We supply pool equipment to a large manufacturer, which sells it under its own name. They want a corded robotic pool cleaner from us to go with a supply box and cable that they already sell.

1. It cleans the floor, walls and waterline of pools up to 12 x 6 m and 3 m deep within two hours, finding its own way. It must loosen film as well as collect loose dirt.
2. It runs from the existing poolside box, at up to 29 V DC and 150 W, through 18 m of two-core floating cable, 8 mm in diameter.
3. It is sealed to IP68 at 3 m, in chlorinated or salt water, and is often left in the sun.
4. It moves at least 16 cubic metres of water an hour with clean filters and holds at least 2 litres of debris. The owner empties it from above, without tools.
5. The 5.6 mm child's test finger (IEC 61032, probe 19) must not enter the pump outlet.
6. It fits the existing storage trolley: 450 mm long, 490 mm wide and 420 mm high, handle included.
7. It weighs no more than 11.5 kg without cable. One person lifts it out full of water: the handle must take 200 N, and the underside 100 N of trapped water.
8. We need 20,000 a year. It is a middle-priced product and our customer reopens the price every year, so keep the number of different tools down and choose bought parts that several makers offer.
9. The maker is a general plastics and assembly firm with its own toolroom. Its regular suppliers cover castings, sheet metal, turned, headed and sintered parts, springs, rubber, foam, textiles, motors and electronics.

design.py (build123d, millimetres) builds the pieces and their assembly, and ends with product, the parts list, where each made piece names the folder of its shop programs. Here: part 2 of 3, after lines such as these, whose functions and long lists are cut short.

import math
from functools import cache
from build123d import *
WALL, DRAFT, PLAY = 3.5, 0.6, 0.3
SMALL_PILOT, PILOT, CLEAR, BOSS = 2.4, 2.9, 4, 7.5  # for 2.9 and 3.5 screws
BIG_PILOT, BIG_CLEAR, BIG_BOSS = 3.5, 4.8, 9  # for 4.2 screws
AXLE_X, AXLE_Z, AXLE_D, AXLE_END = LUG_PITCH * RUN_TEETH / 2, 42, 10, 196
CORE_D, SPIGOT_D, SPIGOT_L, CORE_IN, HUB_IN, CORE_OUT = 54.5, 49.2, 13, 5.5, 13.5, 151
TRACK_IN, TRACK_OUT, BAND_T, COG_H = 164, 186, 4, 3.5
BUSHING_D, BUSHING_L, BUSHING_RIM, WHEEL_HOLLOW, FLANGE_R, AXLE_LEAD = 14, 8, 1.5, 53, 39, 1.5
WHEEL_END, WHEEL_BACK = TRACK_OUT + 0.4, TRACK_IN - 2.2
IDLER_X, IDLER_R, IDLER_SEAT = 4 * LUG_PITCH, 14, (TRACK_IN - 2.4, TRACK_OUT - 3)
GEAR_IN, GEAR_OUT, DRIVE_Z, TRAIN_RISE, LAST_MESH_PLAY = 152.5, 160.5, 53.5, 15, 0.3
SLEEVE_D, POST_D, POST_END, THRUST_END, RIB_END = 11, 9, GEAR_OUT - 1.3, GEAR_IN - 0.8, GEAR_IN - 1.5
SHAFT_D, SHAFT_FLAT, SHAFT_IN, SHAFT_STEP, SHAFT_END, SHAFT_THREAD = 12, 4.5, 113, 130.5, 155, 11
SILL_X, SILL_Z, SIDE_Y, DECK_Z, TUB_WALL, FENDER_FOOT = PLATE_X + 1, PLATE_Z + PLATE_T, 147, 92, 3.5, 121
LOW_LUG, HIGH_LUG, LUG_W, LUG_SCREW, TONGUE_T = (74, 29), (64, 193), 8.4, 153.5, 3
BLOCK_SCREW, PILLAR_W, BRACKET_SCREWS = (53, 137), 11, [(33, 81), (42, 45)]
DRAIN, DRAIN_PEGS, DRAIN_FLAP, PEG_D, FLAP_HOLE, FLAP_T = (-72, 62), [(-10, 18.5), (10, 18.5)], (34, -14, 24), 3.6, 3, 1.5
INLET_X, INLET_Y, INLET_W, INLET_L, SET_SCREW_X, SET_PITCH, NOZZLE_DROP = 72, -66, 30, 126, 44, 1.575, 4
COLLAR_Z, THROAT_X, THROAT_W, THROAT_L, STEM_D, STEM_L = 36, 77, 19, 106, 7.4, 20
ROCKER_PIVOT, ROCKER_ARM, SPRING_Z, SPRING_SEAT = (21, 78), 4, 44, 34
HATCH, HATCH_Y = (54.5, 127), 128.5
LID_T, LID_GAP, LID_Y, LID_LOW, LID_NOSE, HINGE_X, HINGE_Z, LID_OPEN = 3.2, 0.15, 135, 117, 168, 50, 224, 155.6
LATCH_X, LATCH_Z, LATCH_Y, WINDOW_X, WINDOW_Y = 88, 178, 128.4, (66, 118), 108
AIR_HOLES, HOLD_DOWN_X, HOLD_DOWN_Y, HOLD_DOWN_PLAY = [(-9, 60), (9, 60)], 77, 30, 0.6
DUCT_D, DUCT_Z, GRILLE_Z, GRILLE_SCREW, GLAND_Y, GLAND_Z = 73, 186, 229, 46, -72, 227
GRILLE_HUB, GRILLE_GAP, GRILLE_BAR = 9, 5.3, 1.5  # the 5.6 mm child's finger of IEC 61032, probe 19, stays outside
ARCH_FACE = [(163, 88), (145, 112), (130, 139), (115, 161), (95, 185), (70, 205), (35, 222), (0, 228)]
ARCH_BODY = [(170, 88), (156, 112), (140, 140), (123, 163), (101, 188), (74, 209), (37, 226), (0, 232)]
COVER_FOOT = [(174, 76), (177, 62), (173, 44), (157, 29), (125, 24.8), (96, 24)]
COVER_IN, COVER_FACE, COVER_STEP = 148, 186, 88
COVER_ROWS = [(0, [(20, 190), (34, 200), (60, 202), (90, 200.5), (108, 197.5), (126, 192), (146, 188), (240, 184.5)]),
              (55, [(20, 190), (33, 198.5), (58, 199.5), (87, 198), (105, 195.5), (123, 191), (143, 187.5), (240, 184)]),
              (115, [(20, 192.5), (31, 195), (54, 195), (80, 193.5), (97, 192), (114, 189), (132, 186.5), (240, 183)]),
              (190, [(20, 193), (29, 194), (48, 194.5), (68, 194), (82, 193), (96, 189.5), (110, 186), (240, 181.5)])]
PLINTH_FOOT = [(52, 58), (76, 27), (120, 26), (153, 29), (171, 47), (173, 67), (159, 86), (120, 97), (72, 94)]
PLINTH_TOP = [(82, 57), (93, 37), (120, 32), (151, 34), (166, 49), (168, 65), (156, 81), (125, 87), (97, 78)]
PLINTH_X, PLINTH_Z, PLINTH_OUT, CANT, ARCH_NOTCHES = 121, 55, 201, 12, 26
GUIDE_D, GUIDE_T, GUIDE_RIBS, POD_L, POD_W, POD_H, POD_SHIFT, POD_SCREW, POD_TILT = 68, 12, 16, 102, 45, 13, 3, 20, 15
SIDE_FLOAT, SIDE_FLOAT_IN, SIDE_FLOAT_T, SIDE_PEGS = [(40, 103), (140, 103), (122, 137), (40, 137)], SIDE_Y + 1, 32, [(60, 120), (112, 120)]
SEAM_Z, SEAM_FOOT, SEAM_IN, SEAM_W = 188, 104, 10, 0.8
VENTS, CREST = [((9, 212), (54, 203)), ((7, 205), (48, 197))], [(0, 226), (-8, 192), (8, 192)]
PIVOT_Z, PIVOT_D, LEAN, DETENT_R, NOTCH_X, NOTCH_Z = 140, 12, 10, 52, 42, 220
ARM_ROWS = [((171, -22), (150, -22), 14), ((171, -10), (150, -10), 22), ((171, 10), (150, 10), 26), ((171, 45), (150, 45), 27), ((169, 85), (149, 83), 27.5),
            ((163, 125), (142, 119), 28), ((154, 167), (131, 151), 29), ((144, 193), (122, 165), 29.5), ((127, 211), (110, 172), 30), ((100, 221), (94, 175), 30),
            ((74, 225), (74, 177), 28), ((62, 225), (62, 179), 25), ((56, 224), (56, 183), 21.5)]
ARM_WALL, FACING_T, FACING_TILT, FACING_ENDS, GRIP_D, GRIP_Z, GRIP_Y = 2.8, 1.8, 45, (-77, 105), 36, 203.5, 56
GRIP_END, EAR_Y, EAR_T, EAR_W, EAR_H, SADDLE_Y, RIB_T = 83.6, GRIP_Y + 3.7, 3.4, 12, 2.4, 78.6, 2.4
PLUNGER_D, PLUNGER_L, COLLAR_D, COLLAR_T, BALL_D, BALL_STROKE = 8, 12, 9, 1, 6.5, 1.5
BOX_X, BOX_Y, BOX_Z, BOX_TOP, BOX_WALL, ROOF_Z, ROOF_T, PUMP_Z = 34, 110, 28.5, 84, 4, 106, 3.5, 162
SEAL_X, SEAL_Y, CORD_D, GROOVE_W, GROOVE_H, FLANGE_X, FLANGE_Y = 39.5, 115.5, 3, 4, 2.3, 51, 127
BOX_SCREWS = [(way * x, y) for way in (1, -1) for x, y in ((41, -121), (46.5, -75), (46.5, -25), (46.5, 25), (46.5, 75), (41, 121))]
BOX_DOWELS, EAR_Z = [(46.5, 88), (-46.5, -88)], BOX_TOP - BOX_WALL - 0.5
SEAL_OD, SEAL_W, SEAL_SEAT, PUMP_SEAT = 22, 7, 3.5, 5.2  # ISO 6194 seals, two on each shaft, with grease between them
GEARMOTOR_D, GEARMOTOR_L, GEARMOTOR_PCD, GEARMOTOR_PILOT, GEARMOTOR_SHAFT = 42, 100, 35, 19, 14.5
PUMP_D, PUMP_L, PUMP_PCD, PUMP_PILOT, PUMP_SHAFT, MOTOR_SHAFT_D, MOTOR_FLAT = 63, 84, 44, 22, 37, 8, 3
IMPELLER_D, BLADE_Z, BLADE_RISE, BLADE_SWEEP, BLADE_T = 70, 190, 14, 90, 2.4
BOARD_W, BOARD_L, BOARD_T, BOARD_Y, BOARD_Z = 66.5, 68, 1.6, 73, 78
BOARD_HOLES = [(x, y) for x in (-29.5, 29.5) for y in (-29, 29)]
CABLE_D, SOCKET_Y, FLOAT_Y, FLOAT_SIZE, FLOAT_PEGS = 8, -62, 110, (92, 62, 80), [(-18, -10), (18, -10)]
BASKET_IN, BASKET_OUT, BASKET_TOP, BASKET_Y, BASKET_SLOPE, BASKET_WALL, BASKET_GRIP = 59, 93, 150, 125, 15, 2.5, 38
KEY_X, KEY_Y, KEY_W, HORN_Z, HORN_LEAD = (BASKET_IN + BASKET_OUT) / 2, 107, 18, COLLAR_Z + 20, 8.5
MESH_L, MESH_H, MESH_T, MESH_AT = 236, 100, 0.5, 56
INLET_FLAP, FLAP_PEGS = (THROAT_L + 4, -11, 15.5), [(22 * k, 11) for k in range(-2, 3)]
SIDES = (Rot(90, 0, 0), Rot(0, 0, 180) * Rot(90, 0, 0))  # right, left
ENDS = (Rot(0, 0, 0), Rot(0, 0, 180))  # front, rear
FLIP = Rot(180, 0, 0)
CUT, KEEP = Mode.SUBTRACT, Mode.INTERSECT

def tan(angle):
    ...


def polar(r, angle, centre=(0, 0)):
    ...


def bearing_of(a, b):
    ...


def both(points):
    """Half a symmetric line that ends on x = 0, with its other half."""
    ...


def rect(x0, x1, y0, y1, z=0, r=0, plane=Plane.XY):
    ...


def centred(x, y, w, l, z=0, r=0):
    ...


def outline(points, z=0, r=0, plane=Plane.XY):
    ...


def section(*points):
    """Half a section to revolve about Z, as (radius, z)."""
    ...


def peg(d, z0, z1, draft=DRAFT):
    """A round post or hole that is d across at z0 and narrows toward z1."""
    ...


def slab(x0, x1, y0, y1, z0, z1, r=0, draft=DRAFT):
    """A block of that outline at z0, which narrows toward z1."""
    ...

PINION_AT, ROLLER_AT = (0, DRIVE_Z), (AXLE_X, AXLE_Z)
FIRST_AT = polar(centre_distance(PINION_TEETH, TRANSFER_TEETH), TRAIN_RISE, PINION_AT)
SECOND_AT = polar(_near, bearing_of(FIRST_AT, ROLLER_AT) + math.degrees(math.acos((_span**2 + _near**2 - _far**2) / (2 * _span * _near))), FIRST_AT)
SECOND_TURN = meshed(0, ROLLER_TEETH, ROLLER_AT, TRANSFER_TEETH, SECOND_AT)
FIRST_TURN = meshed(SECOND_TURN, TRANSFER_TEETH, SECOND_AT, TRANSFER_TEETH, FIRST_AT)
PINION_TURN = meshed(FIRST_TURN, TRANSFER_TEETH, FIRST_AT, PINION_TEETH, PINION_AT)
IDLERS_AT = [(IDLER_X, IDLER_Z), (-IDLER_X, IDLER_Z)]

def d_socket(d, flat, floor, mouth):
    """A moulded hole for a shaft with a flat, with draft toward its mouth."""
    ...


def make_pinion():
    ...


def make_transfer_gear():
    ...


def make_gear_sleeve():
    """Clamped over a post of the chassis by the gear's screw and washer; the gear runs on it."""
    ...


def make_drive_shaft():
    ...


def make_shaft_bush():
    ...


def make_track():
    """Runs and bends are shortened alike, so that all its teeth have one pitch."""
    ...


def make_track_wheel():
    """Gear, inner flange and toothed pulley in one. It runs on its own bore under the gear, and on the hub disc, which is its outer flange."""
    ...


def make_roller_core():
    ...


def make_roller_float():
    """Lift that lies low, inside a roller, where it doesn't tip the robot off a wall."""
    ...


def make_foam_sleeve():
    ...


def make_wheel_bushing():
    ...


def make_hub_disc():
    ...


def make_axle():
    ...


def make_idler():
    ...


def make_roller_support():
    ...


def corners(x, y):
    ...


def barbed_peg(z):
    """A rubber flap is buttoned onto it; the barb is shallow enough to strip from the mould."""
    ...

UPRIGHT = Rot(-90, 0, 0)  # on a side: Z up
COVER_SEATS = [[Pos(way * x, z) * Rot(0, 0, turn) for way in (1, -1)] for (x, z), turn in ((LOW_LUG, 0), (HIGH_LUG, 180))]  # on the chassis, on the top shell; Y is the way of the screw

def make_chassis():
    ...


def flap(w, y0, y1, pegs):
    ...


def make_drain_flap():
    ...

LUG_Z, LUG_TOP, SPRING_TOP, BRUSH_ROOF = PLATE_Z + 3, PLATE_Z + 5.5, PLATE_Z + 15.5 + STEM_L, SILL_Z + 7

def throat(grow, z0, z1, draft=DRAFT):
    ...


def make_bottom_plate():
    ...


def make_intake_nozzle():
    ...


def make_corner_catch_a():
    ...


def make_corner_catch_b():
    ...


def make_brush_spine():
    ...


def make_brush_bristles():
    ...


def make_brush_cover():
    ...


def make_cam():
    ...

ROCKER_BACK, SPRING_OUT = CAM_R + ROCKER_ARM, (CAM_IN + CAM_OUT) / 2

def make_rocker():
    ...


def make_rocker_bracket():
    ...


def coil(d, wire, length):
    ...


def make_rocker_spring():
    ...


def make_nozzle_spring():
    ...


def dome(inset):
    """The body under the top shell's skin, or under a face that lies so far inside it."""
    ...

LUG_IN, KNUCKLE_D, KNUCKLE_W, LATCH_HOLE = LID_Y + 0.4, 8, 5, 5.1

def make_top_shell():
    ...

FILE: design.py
def shell_pins():
    """Seats of two hinge pins and a latch in an end wall, and a hole that cores out the latch's block."""
    return [*[Pos(x, HINGE_Z) * peg(2.95, SIDE_Y + 1, LUG_IN - 1, 0) for x in (HINGE_X, -HINGE_X)], Pos(-LATCH_X, LATCH_Z) * peg(PLUNGER_D + 0.1, SIDE_Y + 1, HATCH_Y, 0),
            Pos(2.8 - LATCH_X, LATCH_Z + 7) * peg(3.6, SIDE_Y + 1, HATCH_Y + 4)]


def hinge_lug():
    r, foot = KNUCKLE_D / 2, 206.5
    with BuildPart() as lug:
        with BuildSketch(Plane.XY.offset(LUG_IN)):
            with Locations((0, HINGE_Z)):
                Circle(r)
            Polygon((-r, HINGE_Z), (-r - 0.4, foot), (r + 0.4, foot), (r, HINGE_Z), align=None)
        extrude(amount=KNUCKLE_W)
        with Locations(Rot(-90, 0, 0)):
            add(slab(-9, 9, -LUG_IN - KNUCKLE_W, -LUG_IN, foot, HINGE_Z + 5), mode=KEEP)
    return lug.part


def make_filter_lid():
    with BuildPart() as knuckles:
        with BuildSketch(Plane.XZ.offset(-LID_Y - 1), Plane.XZ.offset(LID_Y - KNUCKLE_W - 1)):
            with Locations((HINGE_X, HINGE_Z)):
                Circle(KNUCKLE_D / 2)
            Polygon((HINGE_X, HINGE_Z), (HINGE_X + 1, 170), (HINGE_X + 61, 170), polar(KNUCKLE_D / 2 - 0.1, 45, (HINGE_X, HINGE_Z)), align=None)
        extrude(amount=KNUCKLE_W + 2)
        add(slab(0, 120, -LID_Y - 0.6, LID_Y + 0.6, 170, 235), mode=KEEP)
        add(slab(0, 120, KNUCKLE_W - LID_Y + 0.3, LID_Y - 0.3 - KNUCKLE_W, 170, 235, draft=-DRAFT), mode=CUT)
    with BuildPart() as lid:
        add(dome(-LID_GAP - LID_T))
        add(slab(HINGE_X - 0.5, LID_NOSE, -LID_Y - 1.3, LID_Y + 1.3, LID_LOW, 235), mode=KEEP)
        add(knuckles.part)
        add(dome(-LID_GAP), mode=CUT)
        add(slab(*WINDOW_X, -WINDOW_Y, WINDOW_Y, 160, 230, 12, -DRAFT), mode=CUT)
        with BuildPart() as tongue:  # takes the ball of the latch
            add(slab(LATCH_X - 6, LATCH_X + 6, LATCH_Y - 3.4, LATCH_Y - 0.35, LATCH_Z - 6, 205, draft=-DRAFT))
            chamfer(tongue.edges().group_by(Axis.Z)[0].sort_by(Axis.Y)[-1], 1.4)
            add(dome(-LID_GAP - 1), mode=KEEP)
            with Locations(SIDES[1] * Pos(-LATCH_X, LATCH_Z)):
                add(peg(LATCH_HOLE, LATCH_Y, LATCH_Y - 4, 0), mode=CUT)
        with Locations((HINGE_X, 0, HINGE_Z)):
            Cylinder(1.6, 2 * SIDE_Y, rotation=(90, 0, 0), mode=CUT)
    return lid.part


def make_lid_window():
    with BuildPart() as window:
        add(dome(-LID_GAP + 0.08))
        add(slab(WINDOW_X[0] - 6, WINDOW_X[1] + 6, -WINDOW_Y - 6, WINDOW_Y + 6, 150, 230, 14, 0.3), mode=KEEP)
        add(dome(2.2), mode=CUT)
        with BuildPart():  # ribs that hold the basket on its seat against the flow
            with Locations((HOLD_DOWN_X, HOLD_DOWN_Y), (HOLD_DOWN_X, -HOLD_DOWN_Y)):
                add(slab(-5, 5, -0.8, 0.8, BASKET_TOP + BASKET_GRIP + HOLD_DOWN_PLAY, 215, draft=-DRAFT))
            add(dome(1), mode=KEEP)
    return window.part


def grille_relief():
    """Room for the gate's scar on the top shell."""
    return slab(DUCT_D / 2 + 0.4, DUCT_D / 2 + 4.2, -2.5, 2.5, GRILLE_Z, GRILLE_Z + 0.8, draft=3)


def make_outlet_grille():
    r, top = DUCT_D / 2, GRILLE_Z + 5
    with BuildPart() as grille:
        revolve(section((r - 1.6, GRILLE_Z - 2.5), (r + 0.2, GRILLE_Z - 2.5), (r + 0.3, GRILLE_Z), (r + 4, GRILLE_Z), (r + 3.97, GRILLE_Z + 2), (r + 1, top), (r - 1.7, top), (r - 1.8, GRILLE_Z + 2)), Axis.Z)
        add(peg(2 * GRILLE_HUB, GRILLE_Z + 2, top, 2))
        with BuildSketch(Plane.XY.offset(GRILLE_Z + 2)):
            for k in (3, 2, 1):
                Circle(GRILLE_HUB + k * (GRILLE_GAP + GRILLE_BAR))
                Circle(GRILLE_HUB + k * (GRILLE_GAP + GRILLE_BAR) - GRILLE_BAR, mode=CUT)
            with PolarLocations(0, 8):
                SlotArc(Edge.make_three_point_arc((7.5, 0), polar(22, 10), polar(r - 0.8, 30)), 1.6)
        extrude(amount=3)
        with BuildSketch(Plane.XY.offset(GRILLE_Z)):
            SlotCenterToCenter(2 * GRILLE_SCREW, 12, rotation=90)
            Circle(r + 1, mode=CUT)
            with Locations((0, GRILLE_SCREW), (0, -GRILLE_SCREW)):
                Circle(CLEAR / 2, mode=CUT)
        extrude(amount=2)
        add(grille_relief(), mode=CUT)
    return grille.part


# ---------------------------------------------------------------- side covers

@cache
def cover_face(inset):
    """All that lies behind the side cover's face."""
    sections = []
    for x, row in [*[(-x, row) for x, row in COVER_ROWS[:0:-1]], *COVER_ROWS]:
        points = [Vector(x, z, out - inset) for z, out in row]
        ring = [*points[-2:], *[Vector(x, row[k][0], COVER_IN - 30) for k in (-1, 0)], *points[:2]]
        sections.append(Wire([Edge.make_spline(points[1:-1], parameters=[z for z, _ in COVER_ROWS[1][1][1:-1]]), *[Edge.make_line(a, b) for a, b in zip(ring, ring[1:])]]))
    return Solid.make_loft(sections)


def arch_line(out):
    f = (out - COVER_IN) / (COVER_FACE - COVER_IN)
    return Edge.make_spline([Vector(a + (c - a) * f, b + (d - b) * f, out) for (a, b), (c, d) in zip(both(ARCH_BODY), both(ARCH_FACE))])


def cover_outline(out, inset, open_foot):
    """The cover's outline at that distance out; for the room behind it, open below the flange."""
    line, taper = arch_line(out), (out - COVER_FACE) * tan(0.75)
    arch = [line.position_at(k / 24) - line.tangent_at(k / 24).cross(Vector(0, 0, 1)) * inset for k in range(25)]
    if open_foot:
        step = COVER_STEP + 2.5 + (COVER_FACE - out) * tan(3)
        for end, near in ((0, 1), (-1, -2)):
            arch[end] += (arch[near] - arch[end]) * ((step - arch[end].Y) / (arch[near].Y - arch[end].Y))
        ring = [arch[-1], *[Vector(x, z, out) for x, z in ((-185, step), (-185, 21.5), (185, 21.5), (185, step))], arch[0]]
        foot = [Edge.make_line(a, b) for a, b in zip(ring, ring[1:])]
    else:
        right, left = ([Vector(way * (x - taper), z + taper, out) for x, z in COVER_FOOT] for way in (1, -1))
        foot = [Edge.make_spline([arch[-1], *left]), Edge.make_line(left[-1], right[-1]), Edge.make_spline([*right[::-1], arch[0]])]
    return Wire([Edge.make_spline(arch, parameters=list(range(25))), *foot])


@cache
def cover_body(inset):
    """The cover as one solid, or the room that lies so far inside it."""
    with BuildPart() as body:
        add(cover_face(inset))
        add(Solid.make_loft([cover_outline(out, inset * 1.03, bool(inset)) for out in (COVER_IN - bool(inset), 206)], ruled=True), mode=KEEP)
        for way in (1, -1):
            add(plinth(way, inset))
    return body.part


def plinth_seat(way):
    """The canted face of a plinth, at its middle."""
    return Pos(way * PLINTH_X, PLINTH_Z, PLINTH_OUT) * Rot(-CANT, 0, 0)


def pod_seat(way):
    """Where a pod lies on a plinth: its X points outward and a little down."""
    return plinth_seat(way) * Rot(0, 0, 90 - way * (90 + POD_TILT))


def plinth(way, inset):
    def ring(points, out):
        line = Edge.make_spline([Vector(*p) for p in points], periodic=True, parameters=list(range(len(points) + 1)))
        points = [line.position_at(k / 18) - line.tangent_at(k / 18).cross(Vector(0, 0, 1)) * inset * 0.7 for k in range(18)]
        return Wire([Edge.make_spline([Vector(way * p.X, p.Y, out(p.Y) - inset) for p in points], periodic=True, parameters=list(range(19)))])
    return Solid.make_loft([ring(PLINTH_FOOT, lambda z: 192.4 - (z - 26) * tan(1.5)), ring(PLINTH_TOP, lambda z: PLINTH_OUT - (z - PLINTH_Z) * tan(CANT))], ruled=True)


ARM_FACE = ARM_ROWS[3][0][0]
DETENT_FACE = ARM_FACE + PLAY


def handle_notch():
    """The handle swings in this notch, and lies against one of its sides."""
    ring = lambda out, e: outline(both([(NOTCH_X + e + (z - NOTCH_Z) * tan(LEAN + 1), z) for z in (205, 235)]), out).wire()
    return Solid.make_loft([ring(COVER_IN - 1, 0.3), ring(DETENT_FACE + 2.5, 0)], ruled=True)


def tongue_hole(length=TONGUE_T + 1):
    return Pos(0, 0.5, LUG_SCREW) * UPRIGHT * peg(BIG_CLEAR, 0, -length, 0)


def driver_notches():
    """In the arch, over the upper screws."""
    return [seat * slab(-5, 5, -30, -TONGUE_T - 4, COVER_IN - 1, LUG_SCREW + 5, draft=4) for seat in COVER_SEATS[1]]


def cover_seams():
    """A fine groove across the cover, and one down each of its edges."""
    ring = lambda inset: extrude(Face(cover_outline(COVER_FACE, inset, True)), amount=20, both=True, mode=Mode.PRIVATE)
    with BuildPart() as under:
        add(cover_face(SEAM_W / 2))
        add(Solid.make_loft([cover_outline(out, SEAM_W / 2, True) for out in (COVER_IN - 1, 206)], ruled=True), mode=KEEP)
    with BuildPart() as seams:
        add(ring(SEAM_IN))
        add(ring(SEAM_IN + SEAM_W), mode=CUT)
        add(slab(-170, 170, SEAM_FOOT, SEAM_Z, COVER_IN, 210, draft=0), mode=KEEP)
        add(slab(-120, 120, SEAM_Z - SEAM_W / 2, SEAM_Z + SEAM_W / 2, COVER_IN - 0.5, 210, draft=0))
        add(under.part, mode=CUT)
    return seams.part


def make_side_cover():
    with BuildPart() as fittings:  # what stands on the inside
        with Locations(*COVER_SEATS[0], *COVER_SEATS[1]):  # tongues, which fit round the lugs and so locate the axles
            add(slab(-LUG_W / 2 - 2.4, LUG_W / 2 + 2.4, -TONGUE_T, 8, SIDE_Y, 210, draft=-DRAFT))
            add(slab(-LUG_W / 2 - 0.1, LUG_W / 2 + 0.1, 0, 12, SIDE_Y, 210), mode=CUT)
            add(tongue_hole(), mode=CUT)
        with Locations(PINION_AT):  # keeps the pinion and its shaft from walking out of the seals
            add(peg(21, GEAR_OUT + 0.6, 210, -DRAFT))
            add(peg(17, GEAR_OUT, 210), mode=CUT)
        with Locations((AXLE_X, AXLE_Z), (-AXLE_X, AXLE_Z)):
            add(peg(AXLE_D + 6, WHEEL_END + BUSHING_RIM + 0.4, 210, -DRAFT))
        with Locations((0, PIVOT_Z)):
            add(peg(PIVOT_D + 3, DETENT_FACE, 210, -DRAFT))
        add(slab(-15, 15, PIVOT_Z + DETENT_R - 2.3, PIVOT_Z + DETENT_R + 1.7, DETENT_FACE, 200, 0, -DRAFT))
    with BuildPart() as room:
        add(cover_body(WALL))
        add(fittings.part, mode=CUT)
    with BuildPart() as cover:
        add(cover_body(0))
        add(room.part, mode=CUT)
        add(cover_seams(), mode=CUT)
        add(driver_notches(), mode=CUT)
        with Locations((AXLE_X, AXLE_Z), (-AXLE_X, AXLE_Z)):
            add(peg(AXLE_D + 0.3, TRACK_OUT + 2, AXLE_END + 0.15), mode=CUT)
            add(peg(AXLE_D - 2.5, AXLE_END, AXLE_END + 4), mode=CUT)
            add(peg(AXLE_D + 2 * AXLE_LEAD + 0.5, WHEEL_END + BUSHING_RIM + 0.3, WHEEL_END + BUSHING_RIM + 2.3, 45), mode=CUT)
        with Locations((0, PIVOT_Z)):  # post for the handle
            add(peg(PIVOT_D, DETENT_FACE, SIDE_Y - 3, 0.5))
            add(peg(PIVOT_D - 4.5, SIDE_Y - 3, COVER_FACE - 1), mode=CUT)
            with PolarLocations(DETENT_R, 3, 90 - LEAN, 3 * LEAN):
                add(slab(-6, 6, -2.55, 2.55, DETENT_FACE, DETENT_FACE + 1.6, 0, 40), mode=CUT)
        add(handle_notch(), mode=CUT)
        extrude(outline(CREST, COVER_FACE - 2), amount=2.8, taper=40)
        with BuildSketch(Plane.XY.offset(COVER_FACE - 6)):
            for (x0, z0), (x1, z1) in VENTS:
                for way in (1, -1):
                    SlotCenterPoint((way * (x0 + x1) / 2, (z0 + z1) / 2), (way * x1, z1), 1.6)
        extrude(amount=10, mode=CUT)
        with Locations(*[(pod_seat(way) * Pos(-x, 0, -WALL / 2)).position for way in (1, -1) for x in (0, POD_SCREW)]):
            add(peg(4.6, -3, 3, 0), mode=CUT)
        edge = arch_line(COVER_FACE)
        with BuildSketch(Plane.XY.offset(COVER_FACE - 3.2)):  # small notches along the edge of the arch
            for k in range(ARCH_NOTCHES):
                along = 0.13 + 0.74 * k / (ARCH_NOTCHES - 1)
                way = edge.tangent_at(along)
                with Locations(Pos(*list(edge.position_at(along))[:2]) * Rot(0, 0, bearing_of((0, 0), (way.X, way.Y)))):
                    Rectangle(8, 3)
        extrude(amount=8, taper=1, mode=CUT)
    return cover.part


def make_side_float():
    """Four of them, on pegs behind the side covers, trim the weight in water to 4.5 N."""
    with BuildPart() as block:
        extrude(outline(SIDE_FLOAT, r=4), amount=SIDE_FLOAT_T, taper=1.5)
        with Locations(*SIDE_PEGS):
            add(peg(BIG_BOSS - 0.6, 0, SIDE_FLOAT_T), mode=CUT)
    return block.part


def make_guide_wheel():
    r, z = GUIDE_D / 2, 0.4
    with BuildPart() as wheel:
        revolve(section((7.05, z), (r - 1.5, z), (r - 1.7, GUIDE_T - 1), (r - 2.4, GUIDE_T), (r - 4, GUIDE_T), (r - 4.2, z + 2.5), (9.8, z + 2.5), (9.6, GUIDE_T - 2.9), (7.15, GUIDE_T - 2.9)), Axis.Z)
        with PolarLocations(0, GUIDE_RIBS):
            add(slab(r - 3, r, -4, 4, z, GUIDE_T - 1.2, 0.8, 1))
    return wheel.part


def make_guide_wheel_cap():
    r = GUIDE_D / 2 - 4.5
    with BuildPart() as cap:
        revolve(section((4.8, 0), (6.88, 0), (7, GUIDE_T - 2.6), (r, GUIDE_T - 2.6), (r, GUIDE_T - 0.6), (r - 1.5, GUIDE_T + 0.4), (12, GUIDE_T + 1.1), (0, GUIDE_T + 1.2), (0, GUIDE_T - 0.8), (PILOT / 2 - 0.12, GUIDE_T - 0.8),
                        (PILOT / 2, 0), (3.3, 0), (3.45, GUIDE_T - 2.2), (4.65, GUIDE_T - 2.2)), Axis.Z)
        with PolarLocations(r, 6):  # drain slots at the rim
            Box(2.4, 9, 4 * GUIDE_T, mode=CUT)
    return cap.part


def pod_body(inset):
    """An oval dome with a steep skirt and a rounded shoulder, or the room inside it."""
    r, h = POD_W / 2 - inset, POD_H - inset
    with BuildPart() as body:
        with BuildSketch(Plane.XZ):
            with BuildLine():
                Polyline((0, h), (0, -bool(inset)), (r, -bool(inset)), (r - 0.2, 0.35 * h))
                ThreePointArc((r - 0.2, 0.35 * h), (0.9 * r, 0.63 * h), (0.68 * r, 0.85 * h))
                TangentArc((0, h), (0.68 * r, 0.85 * h), tangent=(1, 0))
            make_face()
        revolve(axis=Axis.Z)
    return Pos(POD_SHIFT, 0) * body.part.transform_geometry(Matrix([[(POD_L / 2 - inset) / r, 0, 0, 0], [0, 1, 0, 0], [0, 0, 1, 0], [0, 0, 0, 1]]))


def make_corner_pod():
    with BuildPart() as room:
        add(pod_body(2.6))
        with Locations((0, 0), (-POD_SCREW, 0)):
            add(peg(BOSS - 0.5, -2, POD_H, -DRAFT), mode=CUT)
    with BuildPart() as pod:
        add(pod_body(0))
        add(room.part, mode=CUT)
        with Locations((0, 0), (-POD_SCREW, 0)):
            add(peg(PILOT, 0, POD_H - 2.3), mode=CUT)
    return pod.part


# ---------------------------------------------------------------- handle

@cache
def arm_stations():
    """The rows at close, even steps."""
    steps = [0]
    for a, b in zip(ARM_ROWS, ARM_ROWS[1:]):
        steps.append(steps[-1] + math.dist(a[0], b[0]) + math.dist(a[1], b[1]))
    outer, inner = (Edge.make_spline([Vector(row[2], -row[k][0], row[k][1]) for row in ARM_ROWS], parameters=steps).geom_adaptor() for k in (0, 1))
    return [[Vector(line.Value(steps[-1] * k / 32)) for line in (outer, inner)] for k in range(33)]


def arm_frame(k):
    outer, inner = arm_stations()[k]
    start, across = Vector(0, outer.Y, outer.Z), Vector(0, inner.Y - outer.Y, inner.Z - outer.Z)
    along = across.normalized().cross(Vector(-1, 0, 0)) * (tan(2) * {0: 1, 32: -1}.get(k, 0))  # draft on the two ends
    return outer.X, across.length, lambda w, u: start + (Vector(1, 0, 0) + along) * w + across.normalized() * u


@cache
def arm_body(inset):
    """The front half of an arm as one solid, or the room that lies so far inside it."""
    sections = []
    for k in range(33):
        w, t, at = arm_frame(k)
        w, t, back = w - inset, t - 2 * inset, -1 if inset else 0
        face = [at(back, inset), at(w - 1.5, inset + 0.6)]
        belly = [face[1], *[at(a * w, inset + b * t) for a, b in ((0.995, 0.16), (0.995, 0.42), (0.93, 0.7), (0.72, 0.9), (0.38, 0.975))], at(back, inset + t)]
        sections.append(Wire([Edge.make_line(*face), Edge.make_spline(belly, parameters=[0, 0.5, 1.4, 2.4, 3.4, 4.6, 6]), Edge.make_line(belly[-1], face[0])]))
    return Solid.make_loft(sections)


def arm_holes(grow=0):
    """For the pivot, the plunger and the grip."""
    holes = [(0, PIVOT_D + PLAY, ARM_FACE + 2, SIDE_Y), (DETENT_R, PLUNGER_D + 0.1, ARM_FACE + 2, ARM_FACE - PLUNGER_L), (DETENT_R, COLLAR_D + 0.2, ARM_FACE + 2, ARM_FACE - COLLAR_T),
             (GRIP_Z, GRIP_D + 0.15, GRIP_Y - 2, GRIP_END)]
    return [SIDES[0] * Pos(0, z) * peg(d + grow, a, b, 0) for z, d, a, b in holes]


def handle_arm(tongue):
    """A half shell. The inner half of its rim is a tongue, or the rebate that locates the other half's tongue for welding."""
    face, foot = ARM_FACE, ARM_ROWS[0][0][1]
    with BuildPart() as room:
        add(arm_body(ARM_WALL))
        add(slab(-5, 40, -180, -GRIP_Y - 3.5, foot + 3.5, 240, draft=0), mode=KEEP)
        with Locations(Rot(0, 90, 0)):
            add(slab(-DETENT_R - 12, -DETENT_R - 10, -180, -140, -2, 35, draft=-0.5), mode=CUT)  # the lower bulkhead that keeps the float dry
            add(slab(-DETENT_R - 11, -DETENT_R + 7, PLUNGER_L - face - 3, PLUNGER_L - face + 1.5, -2, 35, draft=-0.5), mode=CUT)  # the plunger's seat
            for y in (EAR_Y + EAR_T + 0.3, SADDLE_Y, GRIP_END + 0.3):  # two saddles for the grip, and the upper bulkhead
                add(slab(-240, -160, -y - RIB_T, -y, -2, 35, draft=-0.5), mode=CUT)
            for z in (GRIP_Z + EAR_W / 2 + 0.4, GRIP_Z - EAR_W / 2 - 2.4):  # the grip's ear lies between these
                add(slab(-z - 2, -z, -EAR_Y - EAR_T - 1, -GRIP_Y - 2, -2, 35, draft=-0.5), mode=CUT)
    with BuildPart() as rim:
        inset, frames = ARM_WALL / 2 + 0.1 * tongue, [arm_frame(k) for k in range(33)]
        back = Edge.make_spline([at(0, inset) for _, _, at in frames], parameters=list(range(33)))
        belly = Edge.make_spline([at(0, t - inset) for _, t, at in frames], parameters=list(range(33)))
        extrude(Face(Wire([back, Edge.make_line(back @ 1, belly @ 1), belly, Edge.make_line(belly @ 0, back @ 0)])), amount=0.9, both=True)
        add(slab(-1, 1, -180, -GRIP_Y - 2 - 0.1 * tongue, foot + 2 + 0.1 * tongue, 240, draft=0), mode=KEEP)
        if tongue:
            add(arm_holes(1), mode=CUT)
    with BuildPart() as arm:
        add(arm_body(0))
        add(rim.part, mode=Mode.ADD if tongue else CUT)
        add(room.part, mode=CUT)
        add(arm_holes(), mode=CUT)
    return arm.part


def make_handle_arm_a():
    with BuildPart() as lines:  # three fine lines under its head
        with Locations((12, -72, 160)), GridLocations(3, 0, 3, 1):
            add(slab(-0.6, 0.6, -6, 6, 0, 30, draft=0))
        add(arm_body(0.2), mode=CUT)
    with BuildPart() as arm:
        add(handle_arm(tongue=True))
        add(lines.part, mode=CUT)
    return arm.part


def make_handle_arm_b():
    with BuildPart() as arm:
        add(handle_arm(tongue=False))
        mirror(about=Plane.YZ, mode=Mode.REPLACE)
    return arm.part


def facing_body(near, far, wider=0):
    sections = []
    for k in range(33):
        w, _, at = arm_frame(k)
        edge, drop = w - 2 + wider, 0.6 * (w - 2 + wider) / (w - 1.5)
        sections.append(Wire.make_polygon([at(0, -near), at(edge, drop - near), at(edge, drop - far), at(0, -far), at(-edge, drop - far), at(-edge, drop - near)]))
    return Solid.make_loft(sections)


def make_handle_facing():
    with BuildPart() as facing:
        add(facing_body(0.1, 0.1 + FACING_T))
        with Locations(Rot(FACING_TILT, 0, 0)):
            add(slab(-40, 40, *FACING_ENDS, 140, 280, draft=1), mode=KEEP)
    return facing.part


def grip_bore():
    """From the middle to one end, along Z."""
    return peg(GRIP_D - 5.6, GRIP_END, 0)


def make_handle_grip():
    """It floods through its slot, so that its lift doesn't tip the robot off a wall."""
    r = GRIP_D / 2
    with BuildPart() as dimples:
        with Locations((0, -6, -r)), GridLocations(8, 9.5, 3, 9):
            Box(5.5, 7, r)
        with Locations((0, 46, -r)):
            Box(12, 13, r)
        Cylinder(r - 0.7, 2 * GRIP_END, rotation=(90, 0, 0), mode=CUT)
    with BuildPart() as half:  # the ears that lock it into the arms
        for x, y in corners(r, EAR_Y + EAR_T / 2):
            add(slab(x - EAR_H, x + EAR_H, y - EAR_T / 2, y + EAR_T / 2, 0, EAR_W / 2))
    with BuildPart() as grip:
        add(half.part)
        mirror(about=Plane.XY)
        Cylinder(r, 2 * GRIP_END, rotation=(90, 0, 0))
        with Locations(*SIDES):
            add(grip_bore(), mode=CUT)
        add(dimples.part, mode=CUT)
        add(slab(4.4, 6, 39.5, 52.5, -r, -r + 6, draft=2), mode=CUT)
        add(slab(-6, 6, 50.9, 52.5, -r, -r + 6, draft=2), mode=CUT)
        with Locations((0, -46), (0, 46)):  # air holes
            add(peg(3, r, r - 5), mode=CUT)
    return grip.part


def make_plunger_body():
    with BuildPart() as body:
        revolve(section((0, -PLUNGER_L), (PLUNGER_D / 2 - 0.4, -PLUNGER_L), (PLUNGER_D / 2, 0.4 - PLUNGER_L), (PLUNGER_D / 2, -COLLAR_T), (COLLAR_D / 2, -COLLAR_T), (COLLAR_D / 2, 0), (BALL_D / 2 - 0.3, 0), (BALL_D / 2 - 0.25, -0.4),
                        (BALL_D / 2 + 0.05, -0.6), (BALL_D / 2 + 0.05, 1 - PLUNGER_L), (0, 1 - PLUNGER_L)), Axis.Z)
    return body.part


def make_plunger_ball():
    with BuildPart() as ball:
        with Locations((0, 0, BALL_STROKE - BALL_D / 2)):
            Sphere(BALL_D / 2)
    return ball.part


# ---------------------------------------------------------------- motor block

SEAL_TOP, PUMP_SEAL_TOP = (seat + 2 * SEAL_W + 1 for seat in (SEAL_SEAT, PUMP_SEAT))


def box_slab(grow, z0, z1, draft=DRAFT):
    return slab(-BOX_X - grow, BOX_X + grow, -BOX_Y - 0.8 - grow, BOX_Y + 0.8 + grow, z0, z1, 5 + grow, draft)


def board_posts(inset, top):
    """Posts for the board, which stand against the walls, or the pockets that core them out from below."""
    reach = lambda x: sorted((x - math.copysign(3.2 - inset, x), math.copysign(BOX_X + 1.5 - inset, x)))
    return [slab(*reach(x), BOARD_Y + y - 3.2 + inset, BOARD_Y + y + 3.2 - inset, BOX_Z + (not inset), top, 1.5) for x, y in BOARD_HOLES]


def block_ear(at):
    """It stands on a pillar of the chassis, whose pilot it takes; a gusset ties it to the box's corner."""
    corner = (math.copysign(BOX_X, at[0]), math.copysign(BOX_Y, at[1]))
    reach = math.dist(at, corner)
    with BuildPart() as ear:
        add(slab(-PILLAR_W / 2, reach - 10, -PILLAR_W / 2, PILLAR_W / 2, BOX_TOP, EAR_Z, PILLAR_W / 2 - 0.1, 1))
        add(Solid.make_loft([rect(8, reach, -1.8, 1.8, EAR_Z + 0.5).wire(), rect(reach - 2, reach, -1.4, 1.4, EAR_Z - 26).wire()], ruled=True))
        add(peg(7.15, EAR_Z, EAR_Z + 1.7, 10), mode=CUT)
        add(peg(BIG_CLEAR, EAR_Z, BOX_TOP, 0), mode=CUT)
    return Pos(*at) * Rot(0, 0, bearing_of(at, corner)) * ear.part

def make_motor_box():
    with BuildPart() as box:
        add(box_slab(BOX_WALL - 0.5, BOX_TOP, BOX_Z))
        add(slab(-FLANGE_X, FLANGE_X, -FLANGE_Y, FLANGE_Y, BOX_TOP, EAR_Z, 12, 1))
        for x, y in corners(*BLOCK_SCREW):
            add(block_ear((x, y)))
        with Locations(*BOX_DOWELS):
            add(peg(3.5, BOX_TOP, BOX_TOP + 3, 3))
        with Locations(*BOX_SCREWS):
            add(peg(BOSS, BOX_TOP - 1, BOX_TOP - 13))
        with Locations(*SIDES):
            with Locations(PINION_AT):
                add(peg(SEAL_OD + 4.8, BOX_Y + 2, BOX_Y + SEAL_TOP))
                with PolarLocations(GEARMOTOR_PCD / 2, 2):
                    add(peg(9.5, BOX_Y + 2, BOX_Y + 5))
        add(box_slab(0, BOX_TOP, BOX_Z + ROOF_T), mode=CUT)
        with Locations(*ENDS):  # flat seats for the gearmotors
            for x in (-GEARMOTOR_PCD / 2, GEARMOTOR_PCD / 2):
                seat = outline([(BOX_Y + 2, BOX_Z + 1), (BOX_Y + 2, DRIVE_Z + 5), (BOX_Y, DRIVE_Z + 5), (BOX_Y, DRIVE_Z - 16), (BOX_Y - 0.2, BOX_Z + 1)], x, plane=Plane.YZ)
                add(extrude(seat, amount=3.2, both=True, mode=Mode.PRIVATE))
        add(board_posts(0, BOARD_Z))
        add(board_posts(1.2, BOARD_Z - 11), mode=CUT)
        for x, y in BOARD_HOLES:
            with Locations((x, BOARD_Y + y)):
                add(peg(SMALL_PILOT, BOARD_Z, BOARD_Z - 9), mode=CUT)
        with Locations(*SIDES), Locations(PINION_AT):
            add(peg(GEARMOTOR_PILOT + 0.1, BOX_Y + SEAL_SEAT, BOX_Y - 1, 0), mode=CUT)
            add(peg(SEAL_OD, BOX_Y + SEAL_TOP, BOX_Y + SEAL_SEAT, 0), mode=CUT)  # the seals stop on its shoulder
            add(peg(SEAL_OD + 1, BOX_Y + SEAL_TOP, BOX_Y + SEAL_TOP - 1, 30), mode=CUT)
            with PolarLocations(GEARMOTOR_PCD / 2, 2):
                add(peg(4.4, BOX_Y + 5, BOX_Y - 1, 0), mode=CUT)
        with Locations(*BOX_SCREWS):
            add(peg(PILOT, BOX_TOP, BOX_TOP - 11), mode=CUT)
        with BuildSketch(Plane.XY.offset(BOX_TOP)):
            RectangleRounded(2 * SEAL_X + GROOVE_W, 2 * SEAL_Y + GROOVE_W, 10 + GROOVE_W / 2)
            RectangleRounded(2 * SEAL_X - GROOVE_W, 2 * SEAL_Y - GROOVE_W, 10 - GROOVE_W / 2, mode=CUT)
        extrude(amount=-GROOVE_H, mode=CUT)
    return box.part


def make_motor_box_lid():
    tower = PUMP_D + 2 + 2 * (PUMP_Z - ROOF_Z) * tan(DRAFT)
    with BuildPart() as lid:
        add(slab(-FLANGE_X, FLANGE_X, -FLANGE_Y, FLANGE_Y, BOX_TOP, BOX_TOP + BOX_WALL, 12, 1))
        add(box_slab(BOX_WALL - 0.2, BOX_TOP + 1, ROOF_Z))
        add(peg(tower + 8, ROOF_Z, PUMP_Z + BOX_WALL))
        add(peg(SEAL_OD + 7, PUMP_Z + BOX_WALL, PUMP_Z + PUMP_SEAL_TOP))
        with Locations(*ENDS):
            with Locations((0, FLOAT_Y)), Locations(*FLOAT_PEGS):
                add(slab(-1.5, 1.5, -4, 4, ROOF_Z, ROOF_Z + 20, 1))
            with GridLocations(0, 50, 1, 5):
                add(Solid.make_loft([rect(BOX_X + 2, FLANGE_X - 1, -1.3, 1.3, BOX_TOP + 3).wire(), rect(BOX_X + 2, BOX_X + 4.5, -1, 1, ROOF_Z - 3).wire()], ruled=True))
        add(box_slab(0, BOX_TOP, ROOF_Z - ROOF_T), mode=CUT)
        add(peg(tower, ROOF_Z - ROOF_T, PUMP_Z), mode=CUT)
        with Locations((0, 0, PUMP_Z)):  # a web between the motor's pilot and the seals, which stop on it
            add(peg(PUMP_PILOT + 0.1, 0, 2.7, 0), mode=CUT)
            add(peg(SEAL_OD - 6, 0, PUMP_SEAT, 0), mode=CUT)
            add(peg(SEAL_OD, PUMP_SEAL_TOP, PUMP_SEAT, 0), mode=CUT)
            add(peg(SEAL_OD + 1, PUMP_SEAL_TOP, PUMP_SEAL_TOP - 1, 30), mode=CUT)
        with BuildSketch(Plane.XY.offset(BOX_TOP)):  # a hole and a slot for the box's dowels
            with Locations(BOX_DOWELS[0]):
                Circle(1.8)
            with Locations(BOX_DOWELS[1]):
                SlotOverall(4.8, 3.6, rotation=bearing_of(*BOX_DOWELS))
        extrude(amount=BOX_WALL, mode=CUT)
        with PolarLocations(PUMP_PCD / 2, 4, 45):
            add(peg(4.4, PUMP_Z + BOX_WALL, PUMP_Z, 0), mode=CUT)
        with Locations(*BOX_SCREWS):
            add(peg(CLEAR, BOX_TOP + BOX_WALL, BOX_TOP, 0), mode=CUT)
        with Locations((0, SOCKET_Y)):
            add(peg(16.3, ROOF_Z, ROOF_Z - 4, 0), mode=CUT)
    return lid.part


def make_box_o_ring():
    with BuildPart() as ring:
        path = centred(0, 0, 2 * SEAL_X, 2 * SEAL_Y, r=10).wire()
        with BuildSketch(Plane(path @ 0, z_dir=path % 0)):
            Circle(CORD_D / 2)
        sweep(path=path)
    return ring.part


HUB_Z, HUB_FOOT, CLIMB = PUMP_Z + PUMP_SHAFT, BLADE_Z - 3, BLADE_RISE / BLADE_SWEEP


def sector(root, r, a, b):
    with BuildSketch() as sketch:
        with BuildLine():
            Line(polar(r, a), polar(root, a))
            ThreePointArc(polar(root, a), polar(root, (a + b) / 2), polar(root, b))
            Line(polar(root, b), polar(r, b))
            ThreePointArc(polar(r, b), polar(r, (a + b) / 2), polar(r, a))
        make_face()
    return sketch.face()


def blade(above, below, r=IMPELLER_D / 2):
    """What lies so far above and below the screw face of a blade."""
    rise = BLADE_RISE + 6
    screw = Solid.extrude_linear_with_rotation(sector(5, r + 2, (3 + above) / CLIMB, (3 - below) / CLIMB), (0, 0, 0), (0, 0, rise), -rise / CLIMB)
    return Pos(0, 0, HUB_FOOT) * (screw & Solid.extrude(sector(6.5, r, 0, -BLADE_SWEEP), (0, 0, rise)))


def make_impeller():
    top = HUB_Z + 7
    with BuildPart() as impeller:
        add(peg(16, HUB_FOOT, top))
        with PolarLocations(0, 3):
            add(blade(BLADE_T / 2, BLADE_T / 2))
            add(blade(0, BLADE_RISE + 3, 9) & peg(16.6, top, HUB_FOOT))  # under a blade the hub's draft runs the other way
        add(d_socket(MOTOR_SHAFT_D, MOTOR_FLAT, HUB_Z, HUB_FOOT), mode=CUT)
        add(peg(9.5, top, HUB_Z + 2.5, 2), mode=CUT)
        add(peg(4.4, HUB_Z + 3, HUB_Z, 0), mode=CUT)
    return impeller.part


def make_float():
    w, l, h = FLOAT_SIZE
    with BuildPart() as block:
        add(slab(-w / 2, w / 2, -l / 2, l / 2, 0, h, 8, 1.5))
        fillet(block.faces().sort_by(Axis.Z)[-1].edges(), 4)
        with Locations(*FLOAT_PEGS):
            add(slab(-1.3, 1.3, -3.8, 3.8, 0, 21, 0.9), mode=CUT)
    return block.part


def make_control_board():
    with BuildPart() as board:
        with BuildSketch():
            RectangleRounded(BOARD_W, BOARD_L, 3)
            with Locations(*BOARD_HOLES):
                Circle(1.6, mode=CUT)
        extrude(amount=BOARD_T)
    return board.part


def motor_shaft(length, flat_from):
    with BuildPart() as shaft:
        add(peg(MOTOR_SHAFT_D, -8, length, 0))
        chamfer(shaft.edges().group_by(Axis.Z)[-1], 0.5)
        extrude(rect(MOTOR_FLAT, 5, -5, 5, flat_from), amount=length, mode=CUT)
    return shaft.part


def motor_flange(pcd, turn):
    """What is cut from a motor's front: four M4 holes and the room for its shaft."""
    with BuildPart() as holes:
        with PolarLocations(pcd / 2, 4, turn):
            add(peg(4, 0, -8, 0))
        add(peg(MOTOR_SHAFT_D + 0.1, 3, -8.1, 0))
    return holes.part


def make_gearmotor():
    r, end = GEARMOTOR_D / 2, -GEARMOTOR_L
    with BuildPart() as motor:
        revolve(section((0, 2.5), (GEARMOTOR_PILOT / 2 - 0.5, 2.5), (GEARMOTOR_PILOT / 2, 2), (GEARMOTOR_PILOT / 2, 0), (r - 0.5, 0), (r, -0.5), (r, -40), (r - 2, -40), (r - 2, end + 11), (r - 3, end + 10), (r - 4, end + 10), (r - 4, end), (0, end)), Axis.Z)
        extrude(rect(r - 5, r, -7.5, 7.5, end + 2), amount=5)  # six-way socket on the encoder
        add(motor_flange(GEARMOTOR_PCD, 0), mode=CUT)
    return motor.part


def make_gearmotor_shaft():
    return motor_shaft(GEARMOTOR_SHAFT, 2.8)


def make_pump_motor():
    r, end = PUMP_D / 2, -PUMP_L
    with BuildPart() as motor:
        revolve(section((0, 2.5), (PUMP_PILOT / 2 - 0.5, 2.5), (PUMP_PILOT / 2, 2), (PUMP_PILOT / 2, 0), (r - 1.5, 0), (r - 0.5, -1), (r - 0.5, -8), (r, -8), (r, end + 16), (r - 0.5, end + 16), (r - 0.5, end + 5), (r - 2.5, end + 3),
                        (13, end + 3), (12, end), (0, end)), Axis.Z)
        add(motor_flange(PUMP_PCD, 45), mode=CUT)
    return motor.part


def make_pump_shaft():
    with BuildPart() as shaft:
        add(motor_shaft(PUMP_SHAFT, PUMP_SHAFT - 15))
        add(peg(4, PUMP_SHAFT, PUMP_SHAFT - SHAFT_THREAD, 0), mode=CUT)
    return shaft.part


def lip_seal(d):
    r, h, w = d / 2, (SEAL_OD - d) / 2, SEAL_W
    ring = [(0.93, 0), (1, 0.1), (1, 0.9), (0.93, 1), (0.76, 1), (0.72, 0.95), (0.72, 0.28)]
    lip = [(0.3, 0.28), (0.25, 0.42), (0.3, 0.56), (0.3, 0.76), (0.36, 0.8), (0.36, 0.88), (0.3, 0.95), (0.23, 0.95), (0, 0.72), (0.205, 0.28), (0.22, 0)]
    with BuildPart() as seal:
        revolve(section(*[(r + a * h, b * w) for a, b in ring], *[(r + a * w, b * w) for a, b in lip]), Axis.Z)
    return seal.part


def make_drive_seal():
    return lip_seal(SHAFT_D)


def make_pump_seal():
    return lip_seal(MOTOR_SHAFT_D)


def make_cable_socket():
    with BuildPart() as socket:
        revolve(section((0, -12), (8, -12), (8, 0), (11, 0), (11, 3), (8, 3), (8, 14), (0, 14)), Axis.Z)  # M16 x 1.5 on both sides
        with Locations((-3, 0), (3, 0)):
            add(peg(2, -12, -16, 0))
    return socket.part


def make_cable_plug():
    with BuildPart() as plug:
        revolve(section((8, 3), (10.5, 3), (10.5, 20), (7, 24), (5.5, 38), (0, 38), (0, 14), (8, 14)), Axis.Z)
        with PolarLocations(10.8, 12):
            add(peg(2, 5, 18, 0), mode=CUT)
    return plug.part


def make_panel_nut():
    with BuildPart() as nut:
        with BuildSketch():
            RegularPolygon(9.5, 6, major_radius=False)
            Circle(8, mode=CUT)
        extrude(amount=-4)
    return nut.part


def make_cable_gland():
    with BuildPart() as gland:
        revolve(section((0, -10), (8, -10), (8, 5.5), (9.3, 5.5), (9.3, 19), (7, 24), (0, 24)), Axis.Z)  # M16 x 1.5
        for z, h in ((0, 4), (7, 9)):
            with BuildSketch(Plane.XY.offset(z)):
                RegularPolygon(9.5, 6, major_radius=False)
            extrude(amount=h)
        add(peg(CABLE_D, -10, 24, 0), mode=CUT)
    return gland.part


def make_swivel_body():
    with BuildPart() as body:
        revolve(section((0, -5), (CABLE_D / 2, -5), (CABLE_D / 2, -16), (8, -16), (11, -12), (11, 0), (13, 0), (13, 14), (12, 15), (7.05, 15), (7.05, 5), (0, 5)), Axis.Z)  # the robot's own cable is clamped in here
    return body.part


def make_swivel_head():
    with BuildPart() as head:
        revolve(section((0, 5.2), (7, 5.2), (7, 15.3), (11, 15.3), (11, 27), (8, 31), (CABLE_D / 2, 31), (CABLE_D / 2, 20), (0, 20)), Axis.Z)  # the floating cable is clamped in here
        with PolarLocations(11.3, 12):
            add(peg(2, 17, 26, 0), mode=CUT)
    return head.part


# ---------------------------------------------------------------- filter baskets

def basket_plan(z, inset):
    up = z - COLLAR_Z
    y = BASKET_Y + up * tan(DRAFT) - inset
    return rect(BASKET_IN - up * tan(DRAFT) + inset, BASKET_OUT + up * tan(BASKET_SLOPE) - inset / math.cos(math.radians(BASKET_SLOPE)), -y, y, z, 5 - inset)


def basket_wall(k):
    """The inner face of the basket's upright or sloping wall at its windows: X along the basket, Y up, Z out."""
    way, lean = ((-1, DRAFT), (1, BASKET_SLOPE))[k]
    foot = (BASKET_IN, BASKET_OUT)[k] - way * BASKET_WALL / math.cos(math.radians(lean))
    return Pos(foot, 0, COLLAR_Z) * Rot(0, way * lean, 0) * Plane((0, 0, MESH_AT), (0, way, 0), (way, 0, 0)).location


FLOOR_Z, SKIRT = COLLAR_Z + BASKET_WALL, 1.8
SNAP_X, SNAP_Z, SNAP_FOOT, BUTTON_W, HOOK_W = 82, BASKET_TOP - 22, BASKET_TOP - 33, 20, 32  # off the middle, so that the cover goes on one way only
HOOK_Y = BASKET_Y + (SNAP_Z - COLLAR_Z) * tan(DRAFT) - BASKET_WALL - 0.1


def key_groove(grow):
    return slab(KEY_X - KEY_W / 2 - grow, KEY_X + KEY_W / 2 + grow, KEY_Y - grow, BASKET_Y + (-1 if grow else 5), COLLAR_Z, HORN_Z + 1 + grow, draft=1)


def latch_notches(depth=10):
    """Open to the rim for a finger on the cover's button, and wider below, where the hooks catch."""
    w, hooks = BUTTON_W / 2 + 1, HOOK_W / 2 + 0.5
    half = [(w, BASKET_TOP + 1), (w, SNAP_Z), (hooks, SNAP_Z), (hooks, SNAP_FOOT)]
    return [Pos(SNAP_X, 0) * side * extrude(outline(both(half), HOOK_Y - 1), amount=depth, dir=(0, 0, 1), mode=Mode.PRIVATE) for side in SIDES]


def make_filter_basket():
    with BuildPart() as basket:
        loft([basket_plan(COLLAR_Z, 0), basket_plan(BASKET_TOP, 0)], ruled=True)
        loft([basket_plan(FLOOR_Z, BASKET_WALL), basket_plan(BASKET_TOP, BASKET_WALL)], ruled=True, mode=CUT)
        add(key_groove(BASKET_WALL))
        add(key_groove(0), mode=CUT)
        add(throat(-PLAY, COLLAR_Z, COLLAR_Z - 1.2))
        add(throat(-PLAY - 0.02, COLLAR_Z - 1.2, COLLAR_Z - 2.4, 35))
        add(throat(-2.3, FLOOR_Z, COLLAR_Z - 3), mode=CUT)
        with Locations(Pos(THROAT_X, INLET_Y) * Rot(0, 0, 90)), Locations(*FLAP_PEGS):
            add(barbed_peg(FLOOR_Z))
        for k in (0, 1):
            with Locations(basket_wall(k)), GridLocations(39, 0, 6, 1):
                add(slab(-16.3, 16.3, 4 - MESH_H / 2, MESH_H / 2 - 4, BASKET_WALL + 0.5, -0.5, 3, 3), mode=CUT)
            add(basket_wall(k) * make_filter_fabric(), mode=CUT)  # the frame is moulded onto the fabric
        add(latch_notches(), mode=CUT)
    return basket.part


def make_filter_fabric():
    with BuildPart() as fabric:
        extrude(centred(0, 0, MESH_L, MESH_H, r=3), amount=MESH_T)
    return fabric.part


def make_inlet_flap():
    return flap(*INLET_FLAP, FLAP_PEGS)


def make_basket_cover():
    """Its lip and skirts hold the basket's long walls against the pressure inside; a press on its two ribbed buttons frees the hooks, whose arms shut the notches."""
    end, rim = HOOK_Y, basket_plan(BASKET_TOP, 0).bounding_box()
    root, arm = end + (BASKET_TOP - SNAP_Z) * tan(DRAFT), HOOK_W / 2 + 2
    barb = [(end - 0.6, SNAP_Z - 0.15), (end + 0.9, SNAP_Z - 0.15), (end + 0.9, SNAP_Z - 2), (end - 0.3, SNAP_Z - 7), (end - 0.6, SNAP_Z - 7)]
    with BuildPart() as cover:
        extrude(rect(rim.min.X - SKIRT, rim.max.X + SKIRT, rim.min.Y, rim.max.Y, BASKET_TOP, 5), amount=2)
        add(Solid.make_loft([basket_plan(z, BASKET_WALL + 0.2).wire() for z in (BASKET_TOP, BASKET_TOP - 2.5)], ruled=True))
        extrude(basket_plan(BASKET_TOP - 2.5, BASKET_WALL + 2), amount=2.5, mode=CUT)
        add(slab(SNAP_X - arm - 1, SNAP_X + arm + 1, -SIDE_Y, SIDE_Y, BASKET_TOP, BASKET_TOP - 3, draft=0), mode=CUT)
        for x0 in (rim.min.X - SKIRT, rim.max.X + 0.2):
            add(slab(x0, x0 + SKIRT - 0.2, rim.min.Y + 7, rim.max.Y - 7, BASKET_TOP, BASKET_TOP - 6, draft=2))
        add(slab(rim.min.X - SKIRT - 1, rim.min.X + 1, -5, 5, BASKET_TOP - 7, BASKET_TOP, draft=3), mode=CUT)  # room for the scar of the basket's gate
        with Locations((HOLD_DOWN_X, 0)):  # the grip
            add(slab(-9, 9, -50, 50, BASKET_TOP + 2, BASKET_TOP + BASKET_GRIP, 7, 3))
            fillet(cover.faces().sort_by(Axis.Z)[-1].edges(), 3)
            add(slab(-7, 7, -48, 48, BASKET_TOP, BASKET_TOP + BASKET_GRIP - 2, 5, 3), mode=CUT)
        for way in (1, -1):
            add(slab(SNAP_X - arm, SNAP_X + arm, *sorted((way * (root - 2), way * root)), BASKET_TOP, SNAP_FOOT - 2))
            for x in (SNAP_X - HOOK_W / 2, SNAP_X + HOOK_W / 2 - 4.5):
                extrude(outline([(way * y, z) for y, z in barb], x, plane=Plane.YZ), amount=4.5, dir=(1, 0, 0))
            with Locations(SIDES[way < 0] * Pos(way * SNAP_X, SNAP_Z - 2)), GridLocations(0, 4, 1, 4):
                add(slab(-BUTTON_W / 2, BUTTON_W / 2, -0.8, 0.8, end - 0.6, end + BASKET_WALL + 0.3, draft=2))
    return cover.part


# ---------------------------------------------------------------- screws, washers and pins

def tapping_screw(d, length):
    r, h = 0.95 * d, 0.83 * d
    with BuildPart() as screw:
        revolve(section((0, -length), (0.1 * d, -length), (d / 2, 0.8 * d - length), (d / 2, 0), (r, 0), (r, 0.58 * h), (0.66 * r, h), (0, h)), Axis.Z)
        with PolarLocations(0, 2, 0, 180):
            add(slab(-0.5 * d, 0.5 * d, -0.12 * d, 0.12 * d, h, 0.4 * h, draft=8), mode=CUT)
    return screw.part


def make_machine_screw(length=12):
    with BuildPart() as screw:
        revolve(section((0, -length), (1.55, -length), (2, 0.5 - length), (2, 0), (3.8, 0), (3.8, 0.4), (3.3, 1.1), (1.6, 2.2), (0, 2.2)), Axis.Z)
        with BuildSketch(Plane.XY.offset(0.9)):
            RegularPolygon(1.25, 6, major_radius=False)
        extrude(amount=2, mode=CUT)
    return screw.part


def make_washer():
    return coil(12, 3.85, 1)


def make_gear_washer():
    return coil(15, 4.85, 1.2)


def make_sealing_washer():
    return coil(8, 1.95, 1)


def make_hinge_pin():
    with BuildPart() as pin:
        add(peg(3, 0, 12, 0))
        chamfer(pin.edges().filter_by(GeomType.CIRCLE), 0.3)
    return pin.part


if __name__ == "__main__":
    HANDLE = Pos(0, 0, PIVOT_Z) * Rot(0, LEAN, 0)
    ROLLERS = [side * Pos(way * AXLE_X, AXLE_Z) for side in SIDES for way in (1, -1)]  # right front, right rear, left rear, left front
    DRIVES = [side * Pos(*PINION_AT) for side in SIDES]
    SHAFTS = [drive * Rot(0, 0, PINION_TURN) for drive in DRIVES]
    GEARS = [side * Pos(*at) * Rot(0, 0, turn) for side in SIDES for at, turn in ((FIRST_AT, FIRST_TURN), (SECOND_AT, SECOND_TURN))]
    IDLERS = [side * Pos(*at) for side in SIDES for at in IDLERS_AT]
    GEAR_POSTS, IDLER_POSTS = [gear_at * Pos(0, 0, POST_END) for gear_at in GEARS], [idler * Pos(0, 0, IDLER_SEAT[1] + 0.3) for idler in IDLERS]
    GUIDES = [SIDES[0] * plinth_seat(1), SIDES[1] * plinth_seat(-1)]
    PODS = [SIDES[0] * pod_seat(-1), SIDES[1] * pod_seat(1)]
    PLINTH_SCREWS = [seat * Pos(x, 0, -WALL) * FLIP for seats, xs in ((GUIDES, [0]), (PODS, [0, -POD_SCREW])) for seat in seats for x in xs]
    PLUNGERS = [HANDLE * side * Pos(0, DETENT_R, ARM_FACE) for side in SIDES] + [side * Pos(-LATCH_X, LATCH_Z, LATCH_Y) * FLIP for side in SIDES[::-1]]
    MOTOR_SCREWS = [drive * Pos(way * GEARMOTOR_PCD / 2, 0, BOX_Y + 5) for drive in DRIVES for way in (1, -1)] + [Pos(*polar(PUMP_PCD / 2, 45 + 90 * k), PUMP_Z + BOX_WALL) for k in range(4)]
    SETTERS = [end * Pos(SET_SCREW_X, INLET_Y) for end in ENDS]
    COVER_SCREWS = [side * seat * Pos(0, -TONGUE_T - (LUG_SCREW + 4 - SIDE_Y) * tan(DRAFT), LUG_SCREW) * UPRIGHT * FLIP for seats in COVER_SEATS for side in SIDES for seat in seats]  # four from below, four from above
    SWIVEL_AT = Plane((-110, 165, 285), z_dir=(-1, 2, 0)).location  # it floats in the cable, clear of handle and lids
    screw, small_screw, big_screw, set_screw, machine_screw = tapping_screw(3.5, 13), tapping_screw(2.9, 9.5), tapping_screw(4.2, 16), tapping_screw(3.5, 45), make_machine_screw()

    def copies(piece, places):
        return [place * piece for place in places]

    assembly = Compound(children=[
        make_chassis(),  # Chassis-1
        make_bottom_plate(),  # Bottom plate-1
        make_top_shell(),  # Top shell-1
        *copies(make_side_cover(), SIDES),  # Side cover
        *copies(make_side_float(), [side * place for side in SIDES for place in (Pos(0, 0, SIDE_FLOAT_IN), Pos(0, 0, SIDE_FLOAT_IN + SIDE_FLOAT_T) * Rot(0, 180, 0))]),  # Side float
        *copies(make_guide_wheel(), GUIDES),  # Guide wheel
        *copies(make_guide_wheel_cap(), GUIDES),  # Guide wheel cap
        *copies(make_corner_pod(), PODS),  # Corner pod
        *copies(make_handle_arm_a(), [HANDLE * end for end in ENDS]),  # Handle arm A
        *copies(make_handle_arm_b(), [HANDLE * end for end in ENDS]),  # Handle arm B
        *copies(make_handle_facing(), [HANDLE * end for end in ENDS]),  # Handle facing
        HANDLE * Pos(0, 0, GRIP_Z) * make_handle_grip(),  # Handle grip-1
        *copies(make_plunger_body(), PLUNGERS),  # Plunger body
        *copies(make_plunger_ball(), PLUNGERS),  # Plunger ball
        *copies(make_filter_lid(), ENDS),  # Filter lid
        *copies(make_lid_window(), ENDS),  # Lid window
        *copies(make_hinge_pin(), [end * side * Pos(way * HINGE_X, HINGE_Z, LID_Y - KNUCKLE_W - 1) for end in ENDS for side, way in zip(SIDES, (1, -1))]),  # Hinge pin
        make_outlet_grille(),  # Outlet grille-1
        *copies(make_filter_basket(), ENDS),  # Filter basket
        *copies(make_basket_cover(), ENDS),  # Basket cover
        *copies(make_filter_fabric(), [end * basket_wall(k) for end in ENDS for k in (0, 1)]),  # Filter fabric
        *copies(make_inlet_flap(), [end * Pos(THROAT_X, INLET_Y, FLOOR_Z) * Rot(0, 0, 90) for end in ENDS]),  # Inlet flap
        *copies(make_drain_flap(), [side * Pos(*DRAIN, SIDE_Y) for side in SIDES]),  # Drain flap
        *copies(make_intake_nozzle(), ENDS),  # Intake nozzle
        *copies(make_nozzle_spring(), [setter * Pos(0, 0, LUG_TOP + STEM_L) for setter in SETTERS]),  # Nozzle spring
        *copies(make_corner_catch_a(), ENDS),  # Corner catch A
        *copies(make_corner_catch_b(), ENDS),  # Corner catch B
        make_brush_spine(),  # Brush spine-1
        make_brush_bristles(),  # Brush bristles-1
        make_brush_cover(),  # Brush cover-1
        SHAFTS[0] * make_cam(),  # Cam-1
        SIDES[0] * make_rocker(),  # Rocker-1
        SIDES[0] * make_rocker_bracket(),  # Rocker bracket-1
        SIDES[0] * Pos(ROCKER_BACK, SPRING_Z, SPRING_OUT) * Rot(0, 90, 0) * make_rocker_spring(),  # Rocker spring-1
        *copies(make_track(), [side * Pos(0, AXLE_Z) for side in SIDES]),  # Track
        *copies(make_track_wheel(), ROLLERS),  # Track wheel
        *copies(make_roller_core(), ROLLERS),  # Roller core
        *copies(make_roller_float(), ROLLERS),  # Roller float
        *copies(make_foam_sleeve(), ROLLERS),  # Foam sleeve
        *copies(make_wheel_bushing(), [roller * Pos(0, 0, HUB_IN) * FLIP for roller in ROLLERS]),  # Wheel bushing
        *copies(make_hub_disc(), [roller * Pos(0, 0, WHEEL_END) for roller in ROLLERS]),  # Hub disc
        *copies(make_axle(), ROLLERS[::2]),  # Axle
        *copies(make_roller_support(), ROLLERS[::2]),  # Roller support
        *copies(make_idler(), IDLERS),  # Idler
        *copies(make_transfer_gear(), GEARS),  # Transfer gear
        *copies(make_gear_sleeve(), [place * Pos(0, 0, THRUST_END) for place in GEARS]),  # Gear sleeve
        *copies(make_pinion(), SHAFTS),  # Pinion
        *copies(make_drive_shaft(), SHAFTS),  # Drive shaft
        *copies(make_shaft_bush(), DRIVES),  # Shaft bush
        make_motor_box(),  # Motor box-1
        make_motor_box_lid(),  # Motor box lid-1
